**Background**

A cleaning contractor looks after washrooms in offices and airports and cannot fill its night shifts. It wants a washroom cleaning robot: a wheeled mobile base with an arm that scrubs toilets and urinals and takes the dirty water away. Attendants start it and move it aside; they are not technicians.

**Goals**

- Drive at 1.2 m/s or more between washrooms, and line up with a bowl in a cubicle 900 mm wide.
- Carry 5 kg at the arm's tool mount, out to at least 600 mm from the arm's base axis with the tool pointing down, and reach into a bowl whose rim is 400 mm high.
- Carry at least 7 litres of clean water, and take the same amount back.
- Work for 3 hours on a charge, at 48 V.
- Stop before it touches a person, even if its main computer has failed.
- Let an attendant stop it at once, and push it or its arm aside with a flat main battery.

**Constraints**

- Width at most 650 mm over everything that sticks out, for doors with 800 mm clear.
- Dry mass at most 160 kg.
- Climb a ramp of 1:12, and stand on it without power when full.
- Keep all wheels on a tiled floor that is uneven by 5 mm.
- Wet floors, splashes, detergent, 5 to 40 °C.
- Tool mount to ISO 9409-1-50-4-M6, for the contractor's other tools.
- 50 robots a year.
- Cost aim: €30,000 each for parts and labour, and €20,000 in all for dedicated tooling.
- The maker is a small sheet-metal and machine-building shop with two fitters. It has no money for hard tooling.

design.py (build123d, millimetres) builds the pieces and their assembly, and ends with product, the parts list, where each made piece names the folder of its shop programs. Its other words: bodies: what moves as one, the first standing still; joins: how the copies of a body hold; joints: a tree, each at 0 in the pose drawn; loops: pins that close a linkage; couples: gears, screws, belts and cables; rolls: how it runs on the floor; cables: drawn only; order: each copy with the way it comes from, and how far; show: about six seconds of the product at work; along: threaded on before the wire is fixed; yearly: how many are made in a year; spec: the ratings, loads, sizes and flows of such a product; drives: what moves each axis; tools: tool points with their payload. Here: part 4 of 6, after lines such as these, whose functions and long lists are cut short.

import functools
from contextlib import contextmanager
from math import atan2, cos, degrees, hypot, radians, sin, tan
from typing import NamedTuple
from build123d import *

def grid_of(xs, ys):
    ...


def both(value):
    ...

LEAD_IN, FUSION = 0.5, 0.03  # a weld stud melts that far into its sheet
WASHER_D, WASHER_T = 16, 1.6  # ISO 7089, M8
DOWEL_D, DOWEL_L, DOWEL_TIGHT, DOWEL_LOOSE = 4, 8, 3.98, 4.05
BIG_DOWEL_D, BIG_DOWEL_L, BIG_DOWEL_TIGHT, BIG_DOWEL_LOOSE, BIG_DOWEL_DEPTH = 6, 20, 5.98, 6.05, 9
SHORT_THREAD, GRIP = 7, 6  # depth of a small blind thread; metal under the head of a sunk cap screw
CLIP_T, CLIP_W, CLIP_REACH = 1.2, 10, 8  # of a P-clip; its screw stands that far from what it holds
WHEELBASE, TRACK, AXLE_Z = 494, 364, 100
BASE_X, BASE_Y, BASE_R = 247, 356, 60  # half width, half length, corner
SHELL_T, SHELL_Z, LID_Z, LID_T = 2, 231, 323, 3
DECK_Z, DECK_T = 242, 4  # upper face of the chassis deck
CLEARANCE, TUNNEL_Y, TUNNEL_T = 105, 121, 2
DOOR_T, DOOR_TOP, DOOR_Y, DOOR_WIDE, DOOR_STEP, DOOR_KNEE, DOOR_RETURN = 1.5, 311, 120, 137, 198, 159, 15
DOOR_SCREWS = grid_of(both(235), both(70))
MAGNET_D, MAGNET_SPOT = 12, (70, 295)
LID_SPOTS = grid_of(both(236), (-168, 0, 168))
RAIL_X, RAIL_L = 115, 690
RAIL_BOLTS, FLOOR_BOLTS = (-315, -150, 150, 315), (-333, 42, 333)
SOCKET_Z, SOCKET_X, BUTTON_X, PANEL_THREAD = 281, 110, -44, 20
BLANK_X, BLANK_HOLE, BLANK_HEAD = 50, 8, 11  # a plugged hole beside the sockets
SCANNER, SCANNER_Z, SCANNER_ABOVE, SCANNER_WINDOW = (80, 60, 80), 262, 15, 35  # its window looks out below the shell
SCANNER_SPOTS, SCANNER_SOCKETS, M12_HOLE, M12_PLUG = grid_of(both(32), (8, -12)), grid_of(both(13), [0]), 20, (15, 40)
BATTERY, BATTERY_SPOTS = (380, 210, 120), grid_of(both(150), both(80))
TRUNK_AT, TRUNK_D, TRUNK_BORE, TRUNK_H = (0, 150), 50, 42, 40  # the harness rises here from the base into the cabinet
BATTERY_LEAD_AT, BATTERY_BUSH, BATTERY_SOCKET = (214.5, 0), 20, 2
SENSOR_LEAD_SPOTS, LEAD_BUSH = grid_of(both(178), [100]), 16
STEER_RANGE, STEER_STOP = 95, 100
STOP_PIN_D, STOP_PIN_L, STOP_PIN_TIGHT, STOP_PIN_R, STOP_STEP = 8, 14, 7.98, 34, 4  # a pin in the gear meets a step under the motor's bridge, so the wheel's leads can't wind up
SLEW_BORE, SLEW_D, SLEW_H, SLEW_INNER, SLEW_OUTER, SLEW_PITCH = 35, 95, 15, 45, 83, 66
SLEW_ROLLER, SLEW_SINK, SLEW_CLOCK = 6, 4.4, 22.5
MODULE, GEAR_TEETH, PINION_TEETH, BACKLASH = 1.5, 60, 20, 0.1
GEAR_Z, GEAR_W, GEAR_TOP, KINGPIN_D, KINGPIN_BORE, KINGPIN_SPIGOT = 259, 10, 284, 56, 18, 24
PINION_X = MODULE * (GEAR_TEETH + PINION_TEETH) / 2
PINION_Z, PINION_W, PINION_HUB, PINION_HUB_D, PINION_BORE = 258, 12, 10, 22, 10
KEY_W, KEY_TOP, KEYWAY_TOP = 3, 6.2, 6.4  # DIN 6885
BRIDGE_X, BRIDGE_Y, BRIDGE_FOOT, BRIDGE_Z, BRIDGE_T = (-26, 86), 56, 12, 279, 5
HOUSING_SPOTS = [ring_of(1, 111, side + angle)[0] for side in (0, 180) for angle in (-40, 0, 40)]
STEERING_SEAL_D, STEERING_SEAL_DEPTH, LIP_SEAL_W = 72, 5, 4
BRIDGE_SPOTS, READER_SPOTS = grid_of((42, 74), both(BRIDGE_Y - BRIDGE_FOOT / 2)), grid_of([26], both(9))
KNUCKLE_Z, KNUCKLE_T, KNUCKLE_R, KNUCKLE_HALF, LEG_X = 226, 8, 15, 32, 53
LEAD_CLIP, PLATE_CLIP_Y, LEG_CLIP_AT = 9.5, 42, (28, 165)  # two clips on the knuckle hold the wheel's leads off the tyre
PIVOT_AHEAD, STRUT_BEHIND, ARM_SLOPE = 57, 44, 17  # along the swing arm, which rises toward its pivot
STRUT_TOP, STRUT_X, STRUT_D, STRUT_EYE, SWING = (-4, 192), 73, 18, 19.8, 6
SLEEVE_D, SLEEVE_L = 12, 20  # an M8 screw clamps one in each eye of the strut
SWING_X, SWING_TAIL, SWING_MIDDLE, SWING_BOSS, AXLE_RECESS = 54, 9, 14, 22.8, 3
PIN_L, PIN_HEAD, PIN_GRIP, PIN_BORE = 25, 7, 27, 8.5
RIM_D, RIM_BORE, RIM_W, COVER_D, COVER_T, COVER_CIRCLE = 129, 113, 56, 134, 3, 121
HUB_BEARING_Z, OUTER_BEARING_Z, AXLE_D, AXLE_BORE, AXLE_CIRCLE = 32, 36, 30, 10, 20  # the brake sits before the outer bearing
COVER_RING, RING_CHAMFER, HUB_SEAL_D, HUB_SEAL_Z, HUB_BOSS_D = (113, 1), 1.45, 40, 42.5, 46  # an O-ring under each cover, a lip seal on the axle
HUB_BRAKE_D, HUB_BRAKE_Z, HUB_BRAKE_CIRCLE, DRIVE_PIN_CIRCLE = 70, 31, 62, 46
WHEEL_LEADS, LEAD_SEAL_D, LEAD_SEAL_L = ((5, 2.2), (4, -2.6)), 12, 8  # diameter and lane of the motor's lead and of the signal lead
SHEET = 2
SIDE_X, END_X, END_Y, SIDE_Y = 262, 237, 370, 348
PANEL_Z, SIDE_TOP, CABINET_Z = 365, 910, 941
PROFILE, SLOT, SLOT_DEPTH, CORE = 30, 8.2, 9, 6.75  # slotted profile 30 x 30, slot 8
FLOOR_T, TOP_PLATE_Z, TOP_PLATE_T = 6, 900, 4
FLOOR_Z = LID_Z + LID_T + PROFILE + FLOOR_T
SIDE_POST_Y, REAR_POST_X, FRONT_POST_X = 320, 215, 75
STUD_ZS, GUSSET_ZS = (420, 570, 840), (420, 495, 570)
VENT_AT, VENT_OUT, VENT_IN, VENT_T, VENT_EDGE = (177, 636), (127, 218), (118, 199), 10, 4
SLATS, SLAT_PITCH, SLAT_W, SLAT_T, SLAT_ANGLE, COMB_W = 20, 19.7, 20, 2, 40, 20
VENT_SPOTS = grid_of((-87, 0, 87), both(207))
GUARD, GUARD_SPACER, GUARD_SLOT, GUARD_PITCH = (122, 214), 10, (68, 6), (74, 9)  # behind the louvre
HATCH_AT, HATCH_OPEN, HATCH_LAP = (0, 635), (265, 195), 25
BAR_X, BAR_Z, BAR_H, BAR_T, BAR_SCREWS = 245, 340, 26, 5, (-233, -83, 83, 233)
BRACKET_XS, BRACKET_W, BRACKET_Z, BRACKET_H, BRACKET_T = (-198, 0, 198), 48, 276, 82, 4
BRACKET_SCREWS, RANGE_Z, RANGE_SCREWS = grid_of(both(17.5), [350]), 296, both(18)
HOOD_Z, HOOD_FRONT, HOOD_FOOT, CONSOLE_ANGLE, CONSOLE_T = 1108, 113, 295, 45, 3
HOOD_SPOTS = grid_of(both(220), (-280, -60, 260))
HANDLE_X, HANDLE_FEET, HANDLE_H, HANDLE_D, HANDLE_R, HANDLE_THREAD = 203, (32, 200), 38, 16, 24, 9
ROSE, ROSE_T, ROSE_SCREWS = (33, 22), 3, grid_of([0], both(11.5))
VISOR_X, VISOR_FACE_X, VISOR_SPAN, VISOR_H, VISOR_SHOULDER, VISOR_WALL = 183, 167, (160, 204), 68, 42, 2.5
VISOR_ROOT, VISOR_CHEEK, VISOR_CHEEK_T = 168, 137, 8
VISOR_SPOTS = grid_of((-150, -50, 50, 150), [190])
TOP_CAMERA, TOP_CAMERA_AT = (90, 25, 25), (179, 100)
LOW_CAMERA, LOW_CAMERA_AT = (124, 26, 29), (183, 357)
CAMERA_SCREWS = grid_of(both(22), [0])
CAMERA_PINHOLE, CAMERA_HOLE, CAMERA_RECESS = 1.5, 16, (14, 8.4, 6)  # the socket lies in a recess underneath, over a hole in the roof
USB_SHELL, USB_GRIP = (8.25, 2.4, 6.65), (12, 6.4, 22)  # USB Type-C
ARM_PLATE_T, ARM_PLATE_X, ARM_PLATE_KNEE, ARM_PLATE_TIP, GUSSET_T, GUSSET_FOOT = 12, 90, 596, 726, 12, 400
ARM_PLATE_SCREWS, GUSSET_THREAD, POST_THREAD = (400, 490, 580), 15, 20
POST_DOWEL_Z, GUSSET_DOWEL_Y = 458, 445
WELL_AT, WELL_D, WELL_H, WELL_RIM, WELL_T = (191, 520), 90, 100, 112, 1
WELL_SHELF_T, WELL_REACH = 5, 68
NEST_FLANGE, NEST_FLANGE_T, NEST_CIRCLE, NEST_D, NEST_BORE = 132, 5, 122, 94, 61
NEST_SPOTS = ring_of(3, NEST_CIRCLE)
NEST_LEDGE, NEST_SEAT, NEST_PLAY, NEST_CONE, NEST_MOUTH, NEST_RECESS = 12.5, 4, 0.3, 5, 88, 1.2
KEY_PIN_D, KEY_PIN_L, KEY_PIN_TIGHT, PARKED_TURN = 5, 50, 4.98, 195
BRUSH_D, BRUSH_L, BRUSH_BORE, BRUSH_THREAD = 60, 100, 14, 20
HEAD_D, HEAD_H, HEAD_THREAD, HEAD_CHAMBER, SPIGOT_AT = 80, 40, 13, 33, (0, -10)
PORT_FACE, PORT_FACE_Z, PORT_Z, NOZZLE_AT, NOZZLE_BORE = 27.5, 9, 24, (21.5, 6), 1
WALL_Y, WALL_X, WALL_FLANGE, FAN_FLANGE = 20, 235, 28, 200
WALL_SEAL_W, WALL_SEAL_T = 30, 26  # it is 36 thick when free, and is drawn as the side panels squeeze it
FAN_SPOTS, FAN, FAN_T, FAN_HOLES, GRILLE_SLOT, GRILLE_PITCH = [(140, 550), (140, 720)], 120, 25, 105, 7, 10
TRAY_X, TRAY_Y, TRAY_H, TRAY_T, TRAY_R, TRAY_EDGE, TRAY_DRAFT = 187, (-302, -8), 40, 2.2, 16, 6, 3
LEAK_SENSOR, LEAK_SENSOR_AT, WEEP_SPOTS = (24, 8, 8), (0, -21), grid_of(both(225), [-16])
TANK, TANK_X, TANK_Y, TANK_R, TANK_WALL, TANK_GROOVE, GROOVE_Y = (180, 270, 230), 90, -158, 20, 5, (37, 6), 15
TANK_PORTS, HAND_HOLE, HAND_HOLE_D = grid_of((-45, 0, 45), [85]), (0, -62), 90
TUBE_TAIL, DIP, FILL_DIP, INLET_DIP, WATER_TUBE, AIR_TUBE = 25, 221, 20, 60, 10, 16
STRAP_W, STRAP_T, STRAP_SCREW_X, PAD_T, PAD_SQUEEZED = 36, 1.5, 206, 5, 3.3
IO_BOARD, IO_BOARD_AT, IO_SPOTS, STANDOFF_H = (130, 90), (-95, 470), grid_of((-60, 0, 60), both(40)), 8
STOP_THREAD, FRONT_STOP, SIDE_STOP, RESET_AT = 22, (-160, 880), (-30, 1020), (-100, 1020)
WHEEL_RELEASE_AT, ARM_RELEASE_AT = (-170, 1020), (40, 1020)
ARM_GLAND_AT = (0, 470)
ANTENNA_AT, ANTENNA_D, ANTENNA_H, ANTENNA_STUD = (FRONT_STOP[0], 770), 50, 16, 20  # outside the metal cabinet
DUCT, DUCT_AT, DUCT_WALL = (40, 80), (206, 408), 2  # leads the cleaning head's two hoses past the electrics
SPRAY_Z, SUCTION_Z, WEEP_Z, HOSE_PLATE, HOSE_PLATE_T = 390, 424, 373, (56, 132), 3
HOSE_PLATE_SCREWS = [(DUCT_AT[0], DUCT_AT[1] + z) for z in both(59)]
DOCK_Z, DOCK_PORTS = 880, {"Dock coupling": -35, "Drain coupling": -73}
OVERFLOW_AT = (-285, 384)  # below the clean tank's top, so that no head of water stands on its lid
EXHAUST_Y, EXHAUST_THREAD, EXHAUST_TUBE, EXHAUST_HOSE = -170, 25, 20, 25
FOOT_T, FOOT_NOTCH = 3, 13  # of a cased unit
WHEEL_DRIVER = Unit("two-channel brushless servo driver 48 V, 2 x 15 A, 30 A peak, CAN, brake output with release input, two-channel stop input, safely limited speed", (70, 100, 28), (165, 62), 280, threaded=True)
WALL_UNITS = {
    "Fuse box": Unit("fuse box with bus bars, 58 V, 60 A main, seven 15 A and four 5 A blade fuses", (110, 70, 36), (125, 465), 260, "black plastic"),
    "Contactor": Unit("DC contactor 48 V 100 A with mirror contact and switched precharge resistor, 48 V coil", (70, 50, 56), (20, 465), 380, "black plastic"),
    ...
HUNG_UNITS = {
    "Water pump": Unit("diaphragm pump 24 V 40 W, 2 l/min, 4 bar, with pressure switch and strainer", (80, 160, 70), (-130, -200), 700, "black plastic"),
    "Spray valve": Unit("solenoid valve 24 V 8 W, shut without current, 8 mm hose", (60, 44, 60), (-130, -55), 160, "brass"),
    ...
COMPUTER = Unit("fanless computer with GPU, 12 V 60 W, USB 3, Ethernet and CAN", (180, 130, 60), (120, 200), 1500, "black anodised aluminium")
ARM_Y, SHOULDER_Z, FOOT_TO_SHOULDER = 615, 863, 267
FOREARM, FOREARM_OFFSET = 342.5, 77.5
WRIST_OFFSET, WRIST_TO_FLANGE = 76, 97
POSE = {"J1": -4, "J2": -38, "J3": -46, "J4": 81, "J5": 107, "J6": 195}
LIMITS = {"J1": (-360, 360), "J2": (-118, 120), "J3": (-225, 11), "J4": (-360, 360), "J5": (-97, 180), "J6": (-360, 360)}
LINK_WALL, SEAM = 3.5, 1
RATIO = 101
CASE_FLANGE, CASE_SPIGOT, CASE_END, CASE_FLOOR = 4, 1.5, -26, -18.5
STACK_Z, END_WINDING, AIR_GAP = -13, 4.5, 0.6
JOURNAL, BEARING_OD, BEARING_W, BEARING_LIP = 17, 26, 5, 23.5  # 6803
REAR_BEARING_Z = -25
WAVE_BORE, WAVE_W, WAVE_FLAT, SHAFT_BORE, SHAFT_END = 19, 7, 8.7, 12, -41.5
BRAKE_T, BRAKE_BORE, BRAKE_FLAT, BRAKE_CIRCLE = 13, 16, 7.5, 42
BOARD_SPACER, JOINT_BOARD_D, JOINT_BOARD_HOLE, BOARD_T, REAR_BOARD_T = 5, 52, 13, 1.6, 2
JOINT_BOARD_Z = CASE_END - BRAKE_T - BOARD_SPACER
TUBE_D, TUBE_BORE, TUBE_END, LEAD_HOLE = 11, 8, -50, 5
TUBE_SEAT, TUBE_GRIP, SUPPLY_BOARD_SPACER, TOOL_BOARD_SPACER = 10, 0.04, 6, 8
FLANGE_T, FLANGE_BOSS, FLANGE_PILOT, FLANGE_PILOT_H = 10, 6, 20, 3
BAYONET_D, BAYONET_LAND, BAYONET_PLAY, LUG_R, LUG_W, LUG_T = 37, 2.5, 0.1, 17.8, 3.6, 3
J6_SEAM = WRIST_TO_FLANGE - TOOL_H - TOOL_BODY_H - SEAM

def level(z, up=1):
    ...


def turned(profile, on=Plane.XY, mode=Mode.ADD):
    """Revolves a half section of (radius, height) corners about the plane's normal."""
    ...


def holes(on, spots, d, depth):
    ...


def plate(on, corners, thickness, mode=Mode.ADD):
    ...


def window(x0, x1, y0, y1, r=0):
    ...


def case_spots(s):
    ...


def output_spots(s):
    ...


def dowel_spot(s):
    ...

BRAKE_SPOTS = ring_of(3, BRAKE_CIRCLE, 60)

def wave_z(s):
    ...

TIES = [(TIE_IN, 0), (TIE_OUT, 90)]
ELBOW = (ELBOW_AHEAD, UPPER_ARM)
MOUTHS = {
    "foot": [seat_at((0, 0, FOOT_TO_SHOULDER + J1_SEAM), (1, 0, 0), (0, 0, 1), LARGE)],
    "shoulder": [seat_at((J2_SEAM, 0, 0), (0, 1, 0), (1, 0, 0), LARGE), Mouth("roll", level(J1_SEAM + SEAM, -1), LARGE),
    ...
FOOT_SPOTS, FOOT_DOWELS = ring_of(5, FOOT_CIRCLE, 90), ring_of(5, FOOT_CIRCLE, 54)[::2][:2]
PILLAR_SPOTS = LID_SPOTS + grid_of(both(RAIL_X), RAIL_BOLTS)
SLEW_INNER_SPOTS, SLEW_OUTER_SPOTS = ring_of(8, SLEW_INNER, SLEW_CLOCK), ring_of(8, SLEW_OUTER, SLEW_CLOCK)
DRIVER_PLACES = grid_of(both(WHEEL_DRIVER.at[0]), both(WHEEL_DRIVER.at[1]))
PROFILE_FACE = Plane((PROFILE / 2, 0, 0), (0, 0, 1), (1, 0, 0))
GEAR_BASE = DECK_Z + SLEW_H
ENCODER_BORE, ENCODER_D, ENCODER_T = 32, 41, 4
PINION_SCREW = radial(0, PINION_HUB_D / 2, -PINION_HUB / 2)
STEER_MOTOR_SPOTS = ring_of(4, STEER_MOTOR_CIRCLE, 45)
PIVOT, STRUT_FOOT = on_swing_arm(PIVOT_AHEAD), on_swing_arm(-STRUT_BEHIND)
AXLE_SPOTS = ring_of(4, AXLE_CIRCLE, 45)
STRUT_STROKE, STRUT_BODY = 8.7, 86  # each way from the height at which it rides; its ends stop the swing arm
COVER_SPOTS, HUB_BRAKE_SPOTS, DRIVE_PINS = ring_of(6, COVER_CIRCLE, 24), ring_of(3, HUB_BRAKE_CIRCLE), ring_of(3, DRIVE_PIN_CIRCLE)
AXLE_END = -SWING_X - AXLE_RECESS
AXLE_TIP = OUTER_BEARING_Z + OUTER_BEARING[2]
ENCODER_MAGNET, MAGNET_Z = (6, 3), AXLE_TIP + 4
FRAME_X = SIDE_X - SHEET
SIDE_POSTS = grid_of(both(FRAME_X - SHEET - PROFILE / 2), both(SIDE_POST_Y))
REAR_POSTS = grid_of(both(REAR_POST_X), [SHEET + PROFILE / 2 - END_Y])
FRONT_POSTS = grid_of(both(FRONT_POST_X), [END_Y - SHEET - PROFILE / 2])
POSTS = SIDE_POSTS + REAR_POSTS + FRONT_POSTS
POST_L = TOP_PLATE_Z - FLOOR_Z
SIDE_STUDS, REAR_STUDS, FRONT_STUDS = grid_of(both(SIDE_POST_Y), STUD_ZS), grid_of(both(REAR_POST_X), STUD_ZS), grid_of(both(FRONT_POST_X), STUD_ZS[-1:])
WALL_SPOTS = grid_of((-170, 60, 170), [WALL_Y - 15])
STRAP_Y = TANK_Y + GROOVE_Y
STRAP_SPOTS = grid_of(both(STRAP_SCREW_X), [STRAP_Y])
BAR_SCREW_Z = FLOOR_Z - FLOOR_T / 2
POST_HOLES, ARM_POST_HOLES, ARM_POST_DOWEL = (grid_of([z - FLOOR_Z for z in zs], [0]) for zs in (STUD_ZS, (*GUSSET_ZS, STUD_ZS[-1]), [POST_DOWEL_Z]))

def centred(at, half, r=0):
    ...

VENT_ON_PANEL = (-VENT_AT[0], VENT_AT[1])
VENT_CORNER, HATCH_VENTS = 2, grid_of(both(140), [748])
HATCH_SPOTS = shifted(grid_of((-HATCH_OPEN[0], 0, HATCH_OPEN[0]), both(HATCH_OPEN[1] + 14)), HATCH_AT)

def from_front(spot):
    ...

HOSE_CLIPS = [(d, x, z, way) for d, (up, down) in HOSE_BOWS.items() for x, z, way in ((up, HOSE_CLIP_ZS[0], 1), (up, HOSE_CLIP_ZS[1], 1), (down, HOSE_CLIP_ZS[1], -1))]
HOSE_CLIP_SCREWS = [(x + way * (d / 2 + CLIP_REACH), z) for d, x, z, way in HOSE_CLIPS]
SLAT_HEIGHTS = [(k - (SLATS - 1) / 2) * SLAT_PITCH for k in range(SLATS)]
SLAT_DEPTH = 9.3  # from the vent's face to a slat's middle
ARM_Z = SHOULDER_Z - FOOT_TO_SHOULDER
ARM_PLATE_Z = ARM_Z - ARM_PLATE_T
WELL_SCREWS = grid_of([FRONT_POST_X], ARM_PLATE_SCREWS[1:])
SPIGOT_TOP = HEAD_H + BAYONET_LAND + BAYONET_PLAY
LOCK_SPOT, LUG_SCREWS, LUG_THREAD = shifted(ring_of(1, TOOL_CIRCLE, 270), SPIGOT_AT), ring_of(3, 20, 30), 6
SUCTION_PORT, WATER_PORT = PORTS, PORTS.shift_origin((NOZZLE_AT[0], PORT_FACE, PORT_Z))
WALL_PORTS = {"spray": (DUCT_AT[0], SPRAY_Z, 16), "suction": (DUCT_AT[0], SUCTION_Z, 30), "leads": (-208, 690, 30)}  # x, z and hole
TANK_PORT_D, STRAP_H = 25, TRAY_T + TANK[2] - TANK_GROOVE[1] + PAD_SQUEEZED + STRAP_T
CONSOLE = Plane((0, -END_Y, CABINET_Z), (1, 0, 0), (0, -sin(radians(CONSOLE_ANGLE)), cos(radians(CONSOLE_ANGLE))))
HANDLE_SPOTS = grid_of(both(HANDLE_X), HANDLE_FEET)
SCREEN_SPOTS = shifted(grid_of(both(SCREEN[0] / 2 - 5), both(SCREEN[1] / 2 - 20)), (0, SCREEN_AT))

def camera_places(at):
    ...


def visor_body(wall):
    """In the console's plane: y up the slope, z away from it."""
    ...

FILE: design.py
def make_visor():
    with BuildPart() as visor:
        add(visor_body(0))
        add(visor_body(VISOR_WALL), mode=Mode.SUBTRACT)
        for x in -VISOR_X, VISOR_X - VISOR_CHEEK_T:
            plate(Plane.YZ.offset(x), [(VISOR_CHEEK, 0), (VISOR_ROOT + 1, 0), (VISOR_ROOT - 3, 32)], VISOR_CHEEK_T)
        for x, y in VISOR_SPOTS:
            plate(Plane.XY, window(x - 5, x + 5, VISOR_ROOT + 1, y + 5), 12)
        holes(level(0, -1), [(x, -y) for x, y in VISOR_SPOTS], 3.1, 12)
    return visor.part


def oblong(on, size, mode=Mode.ADD):
    """A round-ended section of that length and width, carried so far along the plane's normal."""
    with BuildSketch(on) as section:
        SlotOverall(*size[:2])
    extrude(section.sketch, size[2], mode=mode)


def make_camera(size, back_holes, thread, recess, pinhole=0):
    """Stands on z = 0 and looks along +y. The recess in its top is a vent or a port's cover."""
    length, depth, height = size
    back, face = Plane((0, -depth / 2, height / 2), (1, 0, 0), (0, -1, 0)), Plane((0, depth / 2, height / 2), (1, 0, 0), (0, 1, 0))
    with BuildPart() as camera:
        plate(face, centred((0, 0), (length / 2, height / 2), height / 2 - 2), -depth)
        chamfer(camera.faces().filter_by(Axis.Y).edges(), 1.5)
        holes(back, grid_of(both(back_holes / 2), [0]), thread, 3)
        holes(face, grid_of([length * part for part in (-0.33, -0.17, 0.05, 0.33)], [0]), 9, 1)
        plate(level(height), window(*recess, 0.8), -1, Mode.SUBTRACT)
        holes(level(0, -1), CAMERA_SCREWS, 3, 6)
        oblong(Plane.XY, CAMERA_RECESS, Mode.SUBTRACT)
        oblong(level(CAMERA_RECESS[2]), [side + 0.1 for side in USB_SHELL], Mode.SUBTRACT)
        if pinhole:
            holes(back, [(0, 0)], pinhole, 2)
    return camera.part


def make_camera_plug():
    with BuildPart() as plug:
        oblong(Plane.XY, USB_SHELL)
        oblong(level(0, -1), USB_GRIP)
    return plug.part


def make_plug_bush():
    """Seals the roof round a camera's plug, and holds the plug in its socket."""
    with BuildPart() as bush:
        turned([(0, -SHEET), (CAMERA_HOLE / 2 + 0.3, -SHEET, LEAD_IN), (CAMERA_HOLE / 2 + 0.3, 0), (10, 0), (10, 3, 1), (0, 3)])
        oblong(level(-SHEET), (USB_GRIP[0] - 0.3, USB_GRIP[1] - 0.3, SHEET + 3), Mode.SUBTRACT)
    return bush.part


# ---------------------------------------------------------------- how it goes together

# Every screw of the base and the arm is set with medium threadlocker. Hubs on the motors' shafts and axles take their torque on a flat,
# and retaining compound takes up their play.

UP, DOWN, OUT, BACK = (0, 0, 1), (0, 0, -1), (1, 0, 0), (-1, 0, 0)
HOME, FLIP = Location(), Rot(X=180)
PLACES, BODIES, ORDER = {}, {"chassis": []}, [[]]
JOINS, JOINTS, COUPLES, LOOPS, DRIVES, WHEELS, CABLES = [], [], [], [], [], [], []


def frame(origin, x_dir, z_dir):
    return Plane(origin, x_dir, z_dir).location


def point(place, local=(0, 0, 0)):
    return [round(v, 4) for v in (place * Pos(*local)).position]


def heading(place, local=UP):
    return [round(v, 6) for v in (place * Pos(*local)).position - place.position]


def at(place, spots, z=0, turn=HOME):
    return [place * Pos(x, y, z) * turn for x, y in spots]


def lay(piece, place, body="chassis"):
    PLACES.setdefault(piece, []).append(place)
    copy = f"{piece}-{len(PLACES[piece])}"
    BODIES.setdefault(body, []).append(copy)
    return copy


def step(names, place, way, travel, then=()):
    moves = {"path": [[v * travel for v in heading(place, way)], *(list(move) for move in then)]} if then else {"from": heading(place, way), "travel": travel}
    ORDER[-1].append({"put": list(names), **moves})


def join(names, other, how):
    JOINS.extend([name, other, how] for name in ([names] if isinstance(names, str) else names))


def put(piece, places, body="chassis", way=UP, travel=60, then=(), **joins):
    """One step: a copy, or a list of them, comes from that way of its own frame. A further word names a join and the copy that it is made to."""
    several = isinstance(places, list)
    names = [lay(piece, place, body) for place in (places if several else [places])]
    step(names, places[0] if several else places, way, travel, then)
    for how, other in joins.items():
        join(names, other, how)
    return names if several else names[0]


def screws(kind, d, length, places, body="chassis"):
    return put(f"{kind} M{d}x{length}", places, body, travel=length + 2)


def put_unit(parts, place, way=UP, travel=60):
    """The parts of one bought unit, each on the body that carries it."""
    names = [lay(piece, place, body) for piece, body in parts]
    step(names, place, way, travel)
    return names


def put_bearing(size, place, inner_body, outer_body, way=UP, travel=100):
    return put_unit([(f"Bearing {size} inner ring", inner_body), (f"Bearing {size} outer ring", outer_body)], place, way, travel)


@contextmanager
def group(name, place=HOME, way=UP, travel=200):
    """What is put within is built aside, and then goes in as one."""
    ORDER.append([])
    yield
    steps = ORDER.pop()
    ORDER[-1].append({"group": name, "steps": steps})
    step([f"@{name}"], place, way, travel)


def joint(name, on, moves, place, axis=UP, kind="hinge", **more):
    JOINTS.append({"name": name, "type": kind, "on": on, "moves": moves, "at": point(place), "axis": heading(place, axis), **more})


def put_clip(d, place, body="chassis"):
    put(f"P-clip {d}", place, body, travel=10)
    screws("Button screw", 4, 8, place * Pos(d / 2 + CLIP_REACH, 0, 2 * CLIP_T), body)


def mount_unit(name, unit, place, sheet, thickness):
    """Screwed from its own side into nuts that are pressed into the sheet."""
    put("Clinch nut M4", at(place, unit.spots, -thickness, FLIP), travel=10, press=sheet)
    put(name, place, travel=unit.size[2] + 20)
    screws("Button screw", 4, 8 if thickness < 3 else 10, at(place, unit.spots, FOOT_T))


def through_panel(piece, place, nut, sheet=SHEET, reach=22):
    put(piece, place, travel=reach + 10)
    put(nut, place * Pos(Z=-sheet) * FLIP, travel=reach)


# ---------------------------------------------------------------- base

REAR_WALL, FRONT_WALL = frame((0, -BASE_Y, 0), (1, 0, 0), (0, -1, 0)), frame((0, BASE_Y, 0), (-1, 0, 0), (0, 1, 0))
INWARD = Rot(Y=180)


def build_chassis():
    tunnel = put("Battery tunnel", Pos(Z=CLEARANCE))
    put("Clinch nut M4", at(HOME, DOOR_SCREWS, CLEARANCE + TUNNEL_T), travel=10, press=tunnel)
    deck = put("Deck", Pos(Z=DECK_Z - DECK_T), weld=tunnel)
    rear = put("Rear shell", REAR_WALL * INWARD, way=DOWN, travel=400, weld=deck)
    front = put("Front shell", FRONT_WALL * INWARD, way=DOWN, travel=400, weld=deck)
    join(rear, front, "weld")
    put("Pillar", at(HOME, PILLAR_SPOTS, DECK_Z), travel=100, weld=deck)
    for side in both(1):
        for y, shell in zip(both(MAGNET_SPOT[0]), (rear, front)):
            put("Magnet 12x3", frame((side * BASE_X, y, MAGNET_SPOT[1]), (0, 1, 0), (-side, 0, 0)), way=DOWN, travel=10, glue=shell)
    for x, piece in (-SOCKET_X, "Round socket"), (SOCKET_X, "Service socket"), (BUTTON_X, "Power button"):
        through_panel(piece, REAR_WALL * Pos(x, SOCKET_Z), "Panel nut M20", SHELL_T, 26 if piece == "Power button" else 11)
    put("Hole plug", REAR_WALL * Pos(BLANK_X, SOCKET_Z), travel=10, snap=rear)
    scanner = FRONT_WALL * Pos(0, SCANNER_Z)
    put("Laser scanner", scanner)
    screws("Button screw", 4, 8, at(scanner, SCANNER_SPOTS, -SHELL_T, FLIP))
    put("Scanner plug", at(scanner, SCANNER_SOCKETS, -SHELL_T, FLIP), travel=12)
    put(f"Cable bush {BATTERY_BUSH}", Pos(*BATTERY_LEAD_AT, DECK_Z), travel=12, press=deck)
    for place in at(HOME, DRIVER_PLACES, DECK_Z):
        put("Wheel driver", place)
        screws("Button screw", 4, 10, at(place, WHEEL_DRIVER.spots, -DECK_T, FLIP))


def build_wheel(hub, arm, swing, wheel):
    """A hub motor on its swing arm. Gives the stator, the magnets and the tyre."""
    axle = put("Axle", hub, swing)
    stator = put("Hub stator", hub, swing, travel=80, glue=axle)
    put_unit([("Hub brake", swing), ("Hub brake disc", wheel)], hub, travel=40)
    screws("Cap screw", 4, 25, at(hub, HUB_BRAKE_SPOTS, HUB_BRAKE_Z), swing)
    put("Hub encoder", hub * Pos(Z=AXLE_TIP), swing, travel=10, glue=axle)
    put(f"Lead seal {LEAD_SEAL_D}", hub * Pos(Z=AXLE_END) * Rot(Z=180), swing, DOWN, 12, press=axle)
    with group(f"{wheel} rim", hub, travel=100):
        rim = put("Rim", hub, wheel)
        magnets = put("Hub magnets", hub, wheel, glue=rim)
        tyre = put("Tyre", hub, wheel, travel=80, glue=rim)
    for side, place in ("inner", hub * FLIP), ("outer", hub):
        put("Cover ring", place * Pos(Z=RIM_W / 2 - 0.4 * COVER_RING[1]), wheel, travel=40)
        with group(f"{wheel} {side} cover", place):
            cover = put(f"{side.capitalize()} hub cover", place, wheel)
            if side == "inner":
                put("Hub seal", place * Pos(Z=HUB_SEAL_Z), wheel, travel=10, press=cover)
            else:
                put("Encoder magnet", place * Pos(Z=MAGNET_Z), wheel, DOWN, 30, glue=cover)
                put("Dowel 4x8", at(place, DRIVE_PINS, OUTER_BEARING_Z - DOWEL_L / 2), wheel, DOWN, 15, press=cover)
            join(put_bearing(6806 if side == "inner" else 6003, place * Pos(Z=HUB_BEARING_Z if side == "inner" else OUTER_BEARING_Z), swing, wheel, DOWN, 25)[1], cover, "press")
        screws("Button screw", 4, 10, at(place, COVER_SPOTS, RIM_W / 2 + COVER_T), wheel)
    with group(f"{swing} arm", arm, travel=20):
        lever = put("Swing arm", arm, swing)
        for place in arm * Pos(PIVOT_AHEAD, 0, 0) * FLIP, arm * Pos(PIVOT_AHEAD, 0, SWING_BOSS):
            put("Bush", place, swing, travel=15, press=lever)
    screws("Cap screw", 5, 20, at(arm, AXLE_SPOTS, SWING_MIDDLE), swing)
    return stator, magnets, tyre


def build_corner(name, spot, turn, hand):
    corner = Pos(*spot) * Rot(Z=turn)
    steer, pinion, swing, wheel, tube, rod = (f"{name} {part}" for part in ("steering", "pinion", "swing", "wheel", "strut", "strut rod"))
    across = lambda x, y, z: corner * frame((x, hand * y, z), (0, 1, 0), OUT)
    slope = (0, hand * cos(radians(ARM_SLOPE)), sin(radians(ARM_SLOPE)))
    hub, arm = corner * frame((0, 0, AXLE_Z), slope, BACK), corner * frame((SWING_X, 0, AXLE_Z), slope, OUT)
    foot, top = Vector(STRUT_X, hand * STRUT_FOOT[0], STRUT_FOOT[1]), Vector(STRUT_X, hand * STRUT_TOP[0], STRUT_TOP[1])
    strut, motor = corner * frame(foot, OUT, top - foot), corner * Pos(PINION_X, 0, BRIDGE_Z)
    in_mesh = Rot(Z=180 / PINION_TEETH)

    with group(f"{name} steering housing", way=DOWN, travel=30):
        housing = put("Steering housing", corner * Pos(Z=DECK_Z))
        put("Steering seal", corner * Pos(Z=DECK_Z - STEERING_SEAL_DEPTH), travel=15, press=housing)
    screws("Button screw", 4, 12, at(corner, HOUSING_SPOTS, DECK_Z))
    put_unit([("Slew bearing outer ring", "chassis"), ("Slew bearing inner ring", steer)], corner * Pos(Z=DECK_Z) * Rot(Z=SLEW_CLOCK), travel=100)
    screws("Cap screw", 4, 20, at(corner, SLEW_OUTER_SPOTS, DECK_Z + SLEW_H - SLEW_SINK))
    kingpin = put("Kingpin", corner * Pos(Z=DECK_Z), steer, DOWN, 30)
    put(f"Lead seal {KINGPIN_BORE}", corner * Pos(Z=DECK_Z - LEAD_SEAL_L + 2), steer, travel=30, press=kingpin)
    put("Left knuckle" if hand > 0 else "Right knuckle", corner * Pos(Z=KNUCKLE_Z), steer, DOWN, 30)
    screws("Cap screw", 4, 30, at(corner, SLEW_INNER_SPOTS, KNUCKLE_Z - KNUCKLE_T, FLIP), steer)
    put_clip(LEAD_CLIP, corner * frame((0, hand * PLATE_CLIP_Y, KNUCKLE_Z - KNUCKLE_T), OUT, DOWN), steer)
    put_clip(LEAD_CLIP, across(LEG_X, *LEG_CLIP_AT) * Rot(Z=90 + 90 * hand), steer)
    with group(f"{name} steering gear", travel=80):
        gear = put("Steering gear", corner * Pos(Z=GEAR_BASE), steer)
        put(f"Dowel {STOP_PIN_D}x{STOP_PIN_L}", corner * Pos(STOP_PIN_R, 0, GEAR_Z), steer, travel=15, press=gear)
    screws("Cap screw", 4, 12, at(corner, SLEW_INNER_SPOTS[::2], GEAR_BASE + GRIP), steer)
    put("Steering encoder ring", corner * Pos(Z=GEAR_TOP - ENCODER_T), steer, glue=gear)
    with group(f"{name} steering drive", travel=90):
        put("Motor bridge", corner * Pos(Z=DECK_Z))
        drive = [lay("Steering motor", motor), lay("Steering motor shaft", motor * in_mesh, pinion)]
        step(drive, motor, UP, 60)
        screws("Button screw", 4, 10, at(motor, STEER_MOTOR_SPOTS, -BRIDGE_T, FLIP))
        seat = corner * Pos(PINION_X, 0, PINION_Z) * in_mesh
        teeth = put("Pinion", seat, pinion, DOWN, 30)
        put("Set screw M4x5", seat * PINION_SCREW.offset(KEY_TOP + 5 - PINION_HUB_D / 2).location, pinion, travel=30)
        put("Steering encoder reader", corner * Pos(Z=BRIDGE_Z))
        screws("Sunk screw", 3, 12, at(corner, READER_SPOTS, BRIDGE_Z + 7))
    screws("Cap screw", 4, 35, at(corner, BRIDGE_SPOTS, BRIDGE_Z - GRIP))
    with group(f"{name} wheel and arm", way=DOWN, travel=150):
        stator, magnets, tyre = build_wheel(hub, arm, swing, wheel)
    put("Pivot pin", across(LEG_X, *PIVOT), steer, travel=30)
    put("Cap screw M8x35", across(LEG_X + PIN_GRIP, *PIVOT), steer, travel=43, then=[(0, 0, -150)])
    put("Strut spacer", across(LEG_X, *STRUT_TOP), steer, travel=20)
    ends = put_unit([("Strut", tube), ("Strut rod", rod)], strut, OUT, 40)
    for eye, body, length in (STRUT_TOP, steer, 40), (STRUT_FOOT, swing, 30):
        face = across(STRUT_X + SLEEVE_L / 2, *eye)
        put("Strut sleeve", face * Pos(Z=-SLEEVE_L), body, travel=25)
        put("Washer M8", face, body, travel=10)
        screws("Cap screw", 8, length, face * Pos(Z=WASHER_T), body)

    joint(steer, "chassis", steer, corner * Pos(Z=DECK_Z), range=list(both(STEER_RANGE)))
    joint(pinion, "chassis", pinion, motor)
    joint(swing, steer, swing, across(SWING_X, *PIVOT), range=list(both(SWING)), holds_by=ends)
    joint(wheel, swing, wheel, hub, DOWN if turn else UP)
    joint(tube, swing, tube, strut, OUT)
    joint(rod, tube, rod, strut, kind="slide", range=list(both(STRUT_STROKE)), holds_by=ends)
    LOOPS.append({"between": [rod, steer], "at": point(corner, top), "axis": heading(corner, OUT)})
    COUPLES.append({"follows": pinion, "drive": steer, "ratio": -GEAR_TEETH / PINION_TEETH, "between": [teeth, gear]})
    DRIVES.append({"joint": steer, "by": drive, "rated": 14, "peak": 30, "speed": 360})
    DRIVES.append({"joint": wheel, "by": [stator, magnets], "rated": 8, "peak": 22, "speed": 860, "brake": True})
    WHEELS.append([wheel, tyre])


LID_TOP = LID_Z + LID_T


def close_base():
    put("Battery", Pos(Z=CLEARANCE + TUNNEL_T), travel=2.5, then=[(460, 0, 0)])
    screws("Button screw", 6, 10, at(HOME, BATTERY_SPOTS, CLEARANCE, FLIP))
    for side in both(1):
        put("Battery door", frame((side * (BASE_X + DOOR_T), 0, 0), (0, -side, 0), (-side, 0, 0)), way=DOWN, travel=40)
    screws("Button screw", 4, 6, at(HOME, DOOR_SCREWS, CLEARANCE - DOOR_T, FLIP))
    lid = put("Base lid", Pos(Z=LID_Z))
    put("Trunk sleeve", Pos(*TRUNK_AT, LID_TOP), travel=12, press=lid)
    screws("Button screw", 5, 12, at(HOME, LID_SPOTS, LID_TOP))
    for x in both(RAIL_X):
        put("Rail", frame((x, 0, LID_TOP + PROFILE / 2), UP, (0, 1, 0)), way=OUT)
        for y in FLOOR_BOLTS:
            put("Slot nut", Pos(x, y, LID_TOP + PROFILE), way=(0, 1, 0), travel=RAIL_L / 2 + 10 - y)
    screws("Cap screw", 5, 35, at(HOME, grid_of(both(RAIL_X), RAIL_BOLTS), LID_TOP + PROFILE - SLOT_DEPTH))


# ---------------------------------------------------------------- cabinet and hood

LEFT_PANEL, RIGHT_PANEL = frame((-FRAME_X, 0, 0), (0, -1, 0), BACK), frame((FRAME_X, 0, 0), (0, 1, 0), OUT)
REAR_PANEL, FRONT_PANEL = frame((0, SHEET - END_Y, 0), OUT, (0, -1, 0)), frame((0, END_Y - SHEET, 0), BACK, (0, 1, 0))
WET_SIDE, DRY_SIDE = frame((0, WALL_Y + SHEET, 0), OUT, (0, -1, 0)), frame((0, WALL_Y + SHEET, 0), OUT, (0, 1, 0))
OVERFLOW = frame((FRAME_X - SHEET, *OVERFLOW_AT), UP, BACK)
TANK_Z, ROOF_Z = FLOOR_Z + TRAY_T, TOP_PLATE_Z + TOP_PLATE_T
TANK_TOP, WELL_Z = TANK_Z + TANK[2], ARM_Z + WELL_SHELF_T - WELL_H + WELL_T

NEST_PLACE = Pos(*WELL_AT, ARM_Z + WELL_SHELF_T) * Rot(Z=PARKED_TURN)
HEAD_PLACE = NEST_PLACE * Pos(Z=NEST_LEDGE)
PORT_HEIGHT = HEAD_PLACE.position.Z + PORT_Z
TANK_FITTINGS = [  # port by port, then what the lid carries: the clean tank breathes and overflows through its lid; the waste tank is airtight
    ([("Dip tube", WATER_TUBE), ("Level probe", WATER_TUBE), ("Fill tube", WATER_TUBE)], "Overflow tube"),
    ([("Float valve", AIR_TUBE), ("Level probe", WATER_TUBE), ("Drain tube", AIR_TUBE)], "Suction inlet"),
]


def on_wall(spot):
    return DRY_SIDE * Pos(spot[0], -spot[1])


def put_within(piece, places, then, travel=150):
    """Nuts and screws within the cabinet are driven while it is open, with that much free way along their axis."""
    for place in places:
        put(piece, place, travel=travel, then=then((place * Pos(Z=travel)).position))


def from_above(_):
    return [(0, 0, POST_L + 50)]


def from_beside(spot):
    return [(100 if spot.X > 0 else -100, 0, 0)]


def from_the_right(spot):
    """Over the tanks, or along the middle of the dry bay."""
    return [(0, 0, HATCH_AT[1] - spot.Z), (0, (180 if spot.Y > WALL_Y else -135) - spot.Y, 0), (2 * SIDE_X, 0, 0)]


def build_cabinet_frame():
    with group("cabinet frame"):
        floor = put("Floor", Pos(Z=FLOOR_Z - FLOOR_T))
        put(f"Cable bush {LEAD_BUSH}", at(HOME, SENSOR_LEAD_SPOTS, FLOOR_Z), travel=12, press=floor)
        put("Post", at(HOME, SIDE_POSTS, FLOOR_Z) + at(HOME, REAR_POSTS, FLOOR_Z, Rot(Z=90)))
        for place in at(HOME, FRONT_POSTS, FLOOR_Z, Rot(Z=90)):
            post = put("Arm post", place)
            put("Dowel 6x20", at(place * PROFILE_FACE.location, ARM_POST_DOWEL, -BIG_DOWEL_DEPTH), travel=12, press=post)
        for y, z in SIDE_STUDS:
            put("Slot nut", RIGHT_PANEL * Pos(y, z, -SHEET), way=(0, 1, 0), travel=TOP_PLATE_Z + 10 - z)
        screws("Button screw", 8, 20, at(HOME, POSTS, FLOOR_Z - FLOOR_T, FLIP))
    screws("Button screw", 6, 12, at(HOME, grid_of(both(RAIL_X), FLOOR_BOLTS), FLOOR_Z))

    with group("splash wall", travel=560):
        wall = put("Splash wall", WET_SIDE)
        put("Hose duct", on_wall(DUCT_AT), travel=20, weld=wall)
        for side in both(1):
            put("Wall seal", frame((side * WALL_X, WALL_Y + WALL_SEAL_W * (side < 0), 0), (0, side, 0), (side, 0, 0)), travel=10, glue=wall)
        put("Clinch nut M4", at(HOME, WALL_SPOTS, TOP_PLATE_Z - SHEET, FLIP), travel=10, press=wall)
        for y, z in FAN_SPOTS:
            fan = frame((SHEET - WALL_X, y, z), (0, 1, 0), OUT)
            corners = grid_of(both(FAN_HOLES / 2), both(FAN_HOLES / 2))
            put("Clinch nut M4", at(fan, corners, -SHEET, FLIP), travel=10, press=wall)
            put("Fan", fan)
            screws("Cap screw", 4, 30, at(fan, corners, FAN_T))
        for x, z, d in WALL_PORTS.values():
            put(f"Cable bush {d}", WET_SIDE * Pos(x, z, SHEET), travel=12, press=wall)
        board = on_wall(IO_BOARD_AT)
        put("Standoff M3x8", at(board, IO_SPOTS, -SHEET), way=DOWN, travel=12, press=wall)
        put("I/O board", board * Pos(Z=STANDOFF_H - SHEET))
        screws("Cap screw", 3, 6, at(board, IO_SPOTS, STANDOFF_H - SHEET + BOARD_T))
        for name, unit in WALL_UNITS.items():
            mount_unit(name, unit, on_wall(unit.at), wall, SHEET)
    screws("Button screw", 4, 8, at(HOME, WALL_SPOTS, FLOOR_Z + SHEET))
    return floor


def fit_tanks(floor):
    tray = put("Drip tray", Pos(Z=FLOOR_Z), travel=600, rests=floor)
    put("Leak sensor", Pos(*LEAK_SENSOR_AT, TANK_Z), travel=600, rests=tray)
    for x, (fittings, lid_tube) in zip(both(TANK_X), TANK_FITTINGS):
        tank = put("Tank", Pos(x, TANK_Y, TANK_Z), travel=600, rests=tray)
        for (tube, d), port in zip(fittings, at(Pos(x, TANK_Y), TANK_PORTS, TANK_TOP)):
            with group(f"{tank} {tube}".lower(), travel=600):
                grommet = put(f"Tank grommet {d}", port, press=tank)
                put(tube, port, way=UP if tube == "Level probe" else DOWN, travel=DIP + 10, press=grommet)
        mouth = Pos(x, TANK_Y, TANK_TOP) * Pos(*HAND_HOLE)
        with group(f"{tank} lid".lower(), travel=600):
            lid = put("Tank lid", mouth, press=tank)
            put(lid_tube, mouth, way=DOWN, travel=40, press=lid)
            if lid_tube == "Suction inlet":
                put("Debris basket", mouth * Pos(Z=-6), way=DOWN, press=lid)
    with group("tank strap", travel=600):
        strap = put("Tank strap", Pos(0, STRAP_Y, FLOOR_Z))
        put("Strap pad", Pos(0, STRAP_Y, FLOOR_Z + STRAP_H - STRAP_T), way=DOWN, travel=240, glue=strap)
    screws("Button screw", 4, 8, at(HOME, STRAP_SPOTS, FLOOR_Z + STRAP_T))


def close_cabinet_frame():
    with group("top plate", travel=280):
        top = put("Top plate", Pos(Z=TOP_PLATE_Z))
        for name, unit in {"Computer": COMPUTER, **HUNG_UNITS}.items():
            mount_unit(name, unit, Pos(*unit.at, TOP_PLATE_Z) * FLIP, top, TOP_PLATE_T)
    screws("Button screw", 8, 20, at(HOME, POSTS, ROOF_Z))
    screws("Button screw", 4, 10, at(HOME, WALL_SPOTS, ROOF_Z))


def build_hood():
    console = CONSOLE.location
    with group("hood", travel=100):
        roof = put("Hood roof", HOME)
        face = put("Console", console, weld=roof)
        for piece, side in ("Left cheek", -1), ("Right cheek", 1):
            cheek = put(piece, frame((side * END_X, 0, 0), (0, -side, 0), (-side, 0, 0)), way=DOWN, weld=roof)
            join(cheek, face, "weld")
            put("Clinch nut M4", at(HOME, [spot for spot in HOOD_SPOTS if spot[0] * side > 0], ROOF_Z + SHEET), travel=10, press=cheek)
        through_panel("Stop button", frame((END_X, *SIDE_STOP), (0, 1, 0), OUT), "Panel nut M22", reach=46)
        through_panel("Reset button", frame((END_X, *RESET_AT), (0, 1, 0), OUT), "Panel nut M20", reach=26)
        for piece, spot in ("Wheel release", WHEEL_RELEASE_AT), ("Arm release", ARM_RELEASE_AT):
            through_panel(piece, frame((END_X, *spot), (0, 1, 0), OUT), "Panel nut M20", reach=26)
        put("Screen", console)
        screws("Button screw", 3, 6, at(console, SCREEN_SPOTS, -CONSOLE_T, FLIP))
        put("Visor", console)
        put("Tapping screw 3.9x13", at(console, VISOR_SPOTS, -CONSOLE_T, FLIP), travel=15)
        put("Handle rose", at(console, HANDLE_SPOTS))
        screws("Sunk screw", 3, 8, [screw for foot in at(console, HANDLE_SPOTS) for screw in at(foot, ROSE_SCREWS, ROSE_T)])
        put("Handle", at(console, grid_of(both(HANDLE_X), HANDLE_FEET[:1]), ROSE_T))
        screws("Cap screw", 6, 12, at(console, HANDLE_SPOTS, -CONSOLE_T, FLIP))
        for piece, spot, z in ("Top camera", TOP_CAMERA_AT, HOOD_Z), ("Corner camera", LOW_CAMERA_AT, CABINET_Z):
            for place in at(HOME, camera_places(spot), z):
                bush = put("Plug bush", place * Pos(Z=-SHEET) * FLIP, travel=10, press=roof)
                put(piece, place)
                screws("Button screw", 3, 6, at(place, CAMERA_SCREWS, -SHEET, FLIP))
                put("Camera plug", place * Pos(Z=CAMERA_RECESS[2]), way=DOWN, travel=20, press=bush)
    put_within("Button screw M4x10", at(HOME, HOOD_SPOTS, TOP_PLATE_Z, FLIP), from_beside)


def hang_panel(piece, place, studs, behind, way_in, fit_out=None):
    """A panel is fitted out on the bench; its nuts go on from within."""
    with group(piece.lower(), place, travel=70):
        sheet = put(piece, place)
        put("Weld stud M5x40", at(place, studs, FUSION, FLIP), travel=10, weld=sheet)
        if fit_out:
            fit_out(sheet)
    put_within("Flange nut M5", at(place, studs, -behind - PROFILE, FLIP), way_in)


def build_vent(face):
    with group("vent", face):
        surround = put("Vent frame", face * Pos(Z=-VENT_T))
        along = face * frame((0, 0, 0), DOWN, OUT)
        with group("louvre", face):
            first = put("Vent comb", along * Pos(Z=-VENT_IN[0]), glue=surround)
            slats = put("Vent slat", at(along, grid_of([SLAT_DEPTH], SLAT_HEIGHTS), 0, Rot(Z=-SLAT_ANGLE)), travel=20, glue=first)
            join(slats, put("Vent comb", along * Pos(Z=VENT_IN[0] - SHEET), travel=20, glue=surround), "glue")
    behind = -VENT_T - SHEET - GUARD_SPACER
    put("Guard spacer", at(face, VENT_SPOTS, behind), way=DOWN, travel=15)
    put("Vent guard", face * Pos(Z=behind - SHEET), way=DOWN, travel=15)
    screws("Button screw", 3, 20, at(face, VENT_SPOTS, behind - SHEET, FLIP))


def fit_out_front(sheet):
    outside = FRONT_PANEL * Pos(Z=SHEET)
    put("Clinch nut M4", at(FRONT_PANEL, map(from_front, HOSE_PLATE_SCREWS + HOSE_CLIP_SCREWS), 0, FLIP), travel=10, press=sheet)
    through_panel("Stop button", outside * Pos(*from_front(FRONT_STOP)), "Panel nut M22", reach=46)
    through_panel("Cable gland", outside * Pos(*from_front(ARM_GLAND_AT)), "Panel nut M20")
    through_panel("Antenna", outside * Pos(*from_front(ANTENNA_AT)), "Panel nut M20")
    for d, x, z, way in HOSE_CLIPS:
        put_clip(d, outside * Pos(-x, z) * Rot(Z=90 + 90 * way))


def close_duct():
    outside = FRONT_PANEL * Pos(Z=SHEET)
    with group("hose plate", outside):
        put("Hose plate", outside)
        for piece, z in ("Water coupling", SPRAY_Z), ("Suction coupling", SUCTION_Z):
            through_panel(piece, outside * Pos(-DUCT_AT[0], z, HOSE_PLATE_T), "Panel nut M20", HOSE_PLATE_T, 32)
    screws("Button screw", 4, 8, at(outside, map(from_front, HOSE_PLATE_SCREWS), HOSE_PLATE_T))


def hang_well():
    with group("brush well", travel=130):
        shelf = put("Well shelf", Pos(Z=ARM_Z))
        put("Brush well", Pos(*WELL_AT, WELL_Z), travel=120, glue=shelf)
        with group("nest", travel=20):
            nest = put("Head nest", NEST_PLACE)
            put(f"Dowel {KEY_PIN_D}x{KEY_PIN_L}", at(NEST_PLACE, LOCK_SPOT, NEST_RECESS), travel=15, press=nest)
        screws("Button screw", 4, 10, at(NEST_PLACE, NEST_SPOTS, NEST_FLANGE_T))
    screws("Cap screw", 6, 30, at(HOME, WELL_SCREWS, ARM_Z + WELL_SHELF_T))
    with group("cleaning head", travel=130):
        put("Head body", HEAD_PLACE, rests=nest)
        lugs = HEAD_PLACE * Pos(*SPIGOT_AT, SPIGOT_TOP)
        put("Bayonet plate", lugs)
        screws("Sunk screw", 3, 8, at(lugs, LUG_SCREWS, LUG_T))
        put("Head tail", HEAD_PLACE * SUCTION_PORT.location, travel=20)
        put("Water union", HEAD_PLACE * WATER_PORT.location, travel=20)
        put("Spray nozzle", at(HEAD_PLACE, [NOZZLE_AT], 0, FLIP), travel=20)
        put("Brush", HEAD_PLACE * Pos(Z=-BRUSH_L), way=DOWN, travel=30)


def fit_out_left(_):
    build_vent(LEFT_PANEL * Pos(*VENT_ON_PANEL, SHEET + VENT_T))
    put("Side frame", LEFT_PANEL * INWARD)


def close_sides():
    """The left panel's nuts are driven through the open right side. The right panel and the hatch are screwed on from outside."""
    hang_panel("Left panel", LEFT_PANEL, SIDE_STUDS, SHEET, from_the_right, fit_out_left)
    outside = RIGHT_PANEL * Pos(Z=SHEET)
    with group("right panel", RIGHT_PANEL, travel=70):
        sheet = put("Right panel", RIGHT_PANEL)
        put("Clinch nut M4", at(RIGHT_PANEL, HATCH_SPOTS, 0, FLIP), travel=10, press=sheet)
        for piece, y in DOCK_PORTS.items():
            through_panel(piece, outside * Pos(y, DOCK_Z), "Panel nut M20", reach=32)
        through_panel("Exhaust outlet", outside * Pos(EXHAUST_Y, DOCK_Z), "Panel nut M25", reach=32)
        put("Side frame", RIGHT_PANEL * INWARD)
        through_panel("Overflow outlet", OVERFLOW, "Panel nut M20", 2 * SHEET, 32)
    screws("Button screw", 6, 12, at(outside, SIDE_STUDS))
    with group("hatch", outside):
        hatch = put("Hatch", outside)
        put("Filter mat", at(outside, HATCH_VENTS, 0, FLIP), glue=hatch)
    screws("Button screw", 4, 8, at(outside, HATCH_SPOTS, SHEET))


def clad_ends():
    hang_panel("Front panel", FRONT_PANEL, FRONT_STUDS, 0, from_above, fit_out_front)
    close_duct()
    for x in both(FRONT_POST_X):
        gusset = put("Gusset", frame((x, 0, 0), (0, 1, 0), OUT), way=OUT)
        put("Dowel 6x20", Pos(x, GUSSET_DOWEL_Y, ARM_PLATE_Z - BIG_DOWEL_DEPTH), travel=12, press=gusset)
    put_within("Flange bolt M6x45", at(FRONT_PANEL, grid_of(both(FRONT_POST_X), GUSSET_ZS), -PROFILE, FLIP), from_above)
    arm_plate = put("Arm plate", Pos(Z=ARM_PLATE_Z), travel=20)
    put("Dowel 6x20", at(Pos(Y=ARM_Y), FOOT_DOWELS, ARM_PLATE_Z + 1), travel=15, press=arm_plate)
    screws("Cap screw", 6, 25, at(HOME, [spot for spot in grid_of(both(FRONT_POST_X), ARM_PLATE_SCREWS) if spot not in WELL_SCREWS], ARM_Z))
    through_panel("Cable gland", Pos(0, ARM_Y, ARM_PLATE_Z) * FLIP, "Panel nut M20", ARM_PLATE_T)
    hang_well()

    hang_panel("Rear panel", REAR_PANEL, REAR_STUDS, 0, from_above)
    bar = REAR_PANEL * Pos(Z=SHEET)
    put("Crossbar", bar)
    screws("Cap screw", 3, 12, at(bar, grid_of(BAR_SCREWS, [BAR_SCREW_Z]), BAR_T))
    for k, bracket in enumerate(at(bar, grid_of(BRACKET_XS, [0]), BAR_T), 1):
        with group(f"range sensor {k}", bracket):
            put("Sensor bracket", bracket)
            put("Range sensor", bracket * Pos(0, RANGE_Z, BRACKET_T))
            put("Backstop", at(bracket, grid_of(RANGE_SCREWS, [RANGE_Z]), 0, FLIP), travel=10)
        screws("Cap screw", 3, 8, at(bracket, BRACKET_SCREWS, BRACKET_T))


# ---------------------------------------------------------------- arm

LINKS = {"foot": Pos(0, ARM_Y, ARM_Z), "shoulder": Pos(0, ARM_Y, SHOULDER_Z) * Rot(Z=POSE["J1"])}
LINKS["upper arm"] = LINKS["shoulder"] * Rot(X=-POSE["J2"])
LINKS["elbow"] = LINKS["upper arm"] * Pos(0, *ELBOW) * Rot(X=-POSE["J3"] - 90)
LINKS["forearm"] = LINKS["elbow"] * Pos(0, FOREARM, FOREARM_OFFSET) * Rot(Y=POSE["J4"])
LINKS["wrist"] = LINKS["forearm"] * Rot(X=-POSE["J5"])
SEATS = {link: place * MOUTHS[link][0].plane.location for link, place in LINKS.items()}
TOOL = LINKS["wrist"] * frame((0, J6_SEAM + SEAM, WRIST_OFFSET), OUT, (0, 1, 0)) * Rot(Z=POSE["J6"])
CAPS = {"shoulder": ["Shoulder cap"], "upper arm": ["Upper arm cap", "Upper arm hub cap"], "elbow": ["Elbow cap"], "forearm": ["Forearm cap"], "wrist": ["Wrist cap"]}
REAR_BOARDS = [("Supply board", SUPPLY_BOARD_SPACER), ("Tool board", TOOL_BOARD_SPACER)]


def arm_at(**angles):
    """Joint values for angles that count from the arm's zero: upper arm upright, forearm hanging down."""
    return {axis: angle - POSE[axis] for axis, angle in angles.items()}


# J2 has its whole range with the arm turned aside. The controller keeps the arm off the cabinet and off itself:
# straight ahead, J2 leans back to -70; between J3 = 0 and 11, as the wrist stands, the forearm folds onto the shoulder.
ARM_ASIDE = arm_at(J1=90, J3=-90, J4=0, J5=0)


def build_cartridge(axis, s, seat, face, fixed, moving):
    """A joint's motor, brake, reducer, encoders and board. The face is that of its output flange."""
    rotor, size, spline = f"{axis} motor", s.frame, face * Pos(Z=-FLANGE_T)
    with group(f"{axis} cartridge", seat, travel=110):
        case = put(f"Motor case {size}", seat, fixed)
        rear = put_bearing(6803, seat * Pos(Z=REAR_BEARING_Z), rotor, fixed)
        put(f"Cable bush {LEAD_HOLE}", seat * Pos(s.lead, 0, CASE_FLOOR), fixed, travel=30, press=case)
        stator = put(f"Stator {size}", seat * Pos(Z=STACK_Z), fixed, glue=case)
        with group(f"{axis} rotor", seat, travel=70):
            shaft = put(f"Motor shaft {size}", seat, rotor)
            magnets = put(f"Rotor {size}", seat * Pos(Z=STACK_Z), rotor, glue=shaft)
            wave = put(f"Wave generator {size}", seat * Pos(Z=wave_z(s)), rotor, glue=shaft)
            front = put_bearing(6803, seat * Pos(Z=s.top - FLANGE_BOSS), rotor, moving)
        join([rear[0], front[0]], shaft, "press")
        reducer = [lay(f"Reducer {size}", seat * Pos(Z=CASE_FLANGE), fixed), lay(f"Reducer output {size}", spline * Pos(Z=-s.length), moving)]
        step(reducer, seat, UP, 50)
        with group(f"{axis} output", seat, travel=100):
            flange = put(f"Output flange {size}", spline, moving)
            put("Preload washer", spline * Pos(Z=BEARING_W - FLANGE_BOSS), moving, DOWN, 20, press=flange)
            tube = put(f"Centre tube {size}", spline * Pos(Z=-s.top), moving, DOWN, 20, press=flange)
            put("Dowel 4x8", at(face, dowel_spot(s), -DOWEL_L / 2), moving, travel=10, press=flange)
        screws("Cap screw", 3, 12, at(spline, output_spots(s), GRIP), moving)
        brake = put_unit([(f"Brake {s.brake}", fixed), (f"Brake disc {s.brake}", rotor)], seat * Pos(Z=CASE_END - BRAKE_T), DOWN, 30)
        join(brake[1], shaft, "glue")
        put("Motor encoder ring", seat * Pos(Z=SHAFT_END), rotor, DOWN, 15, glue=shaft)
        put("Board spacer", at(seat, BRAKE_SPOTS, JOINT_BOARD_Z), fixed, DOWN, 10)
        board = seat * Pos(Z=JOINT_BOARD_Z) * FLIP
        put("Joint board", board, fixed, travel=10)
        put("Output encoder ring", seat * Pos(Z=TUBE_END), moving, DOWN, 10, glue=tube)
        piece, gap = REAR_BOARDS[axis == "J6"]
        put(f"{piece} spacer", at(board, BRAKE_SPOTS, BOARD_T), fixed, travel=10)
        board *= Pos(Z=BOARD_T + gap)
        with group(f"{axis} {piece.lower()}", board, travel=10):
            rear_board = put(piece, board, fixed)
            for spot, turn in TIES[axis == "J1":]:  # the first joint's cable is held by the gland under it
                tie = lay("Cable tie", board * Pos(*spot) * Rot(Z=turn), fixed)
                ORDER[-1].append({"put": [tie], "in_place": "tied"})
                join(tie, rear_board, "tie")
        screws("Button screw", 3, 35, at(board, BRAKE_SPOTS, REAR_BOARD_T), fixed)
    screws("Cap screw", 3, s.screw, at(seat, case_spots(s), CASE_FLANGE + s.height), fixed)
    seal = put(f"Joint seal {size}", seat * Pos(Z=s.top + 2), fixed, travel=20)

    low, high = LIMITS[axis]
    way = DOWN if axis in ("J2", "J3") else UP
    joint(axis, fixed, moving, face, way, range=[low - POSE[axis], high - POSE[axis]], **({"after": ARM_ASIDE} if axis == "J2" else {}))
    joint(rotor, fixed, rotor, seat, way)
    COUPLES.append({"follows": rotor, "drive": axis, "ratio": RATIO, "between": [wave, reducer[1]], "unit": True})
    DRIVES.append({"joint": axis, "by": [stator, magnets], "rated": s.rated, "peak": s.peak, "speed": 180, "brake": True})
    return seal
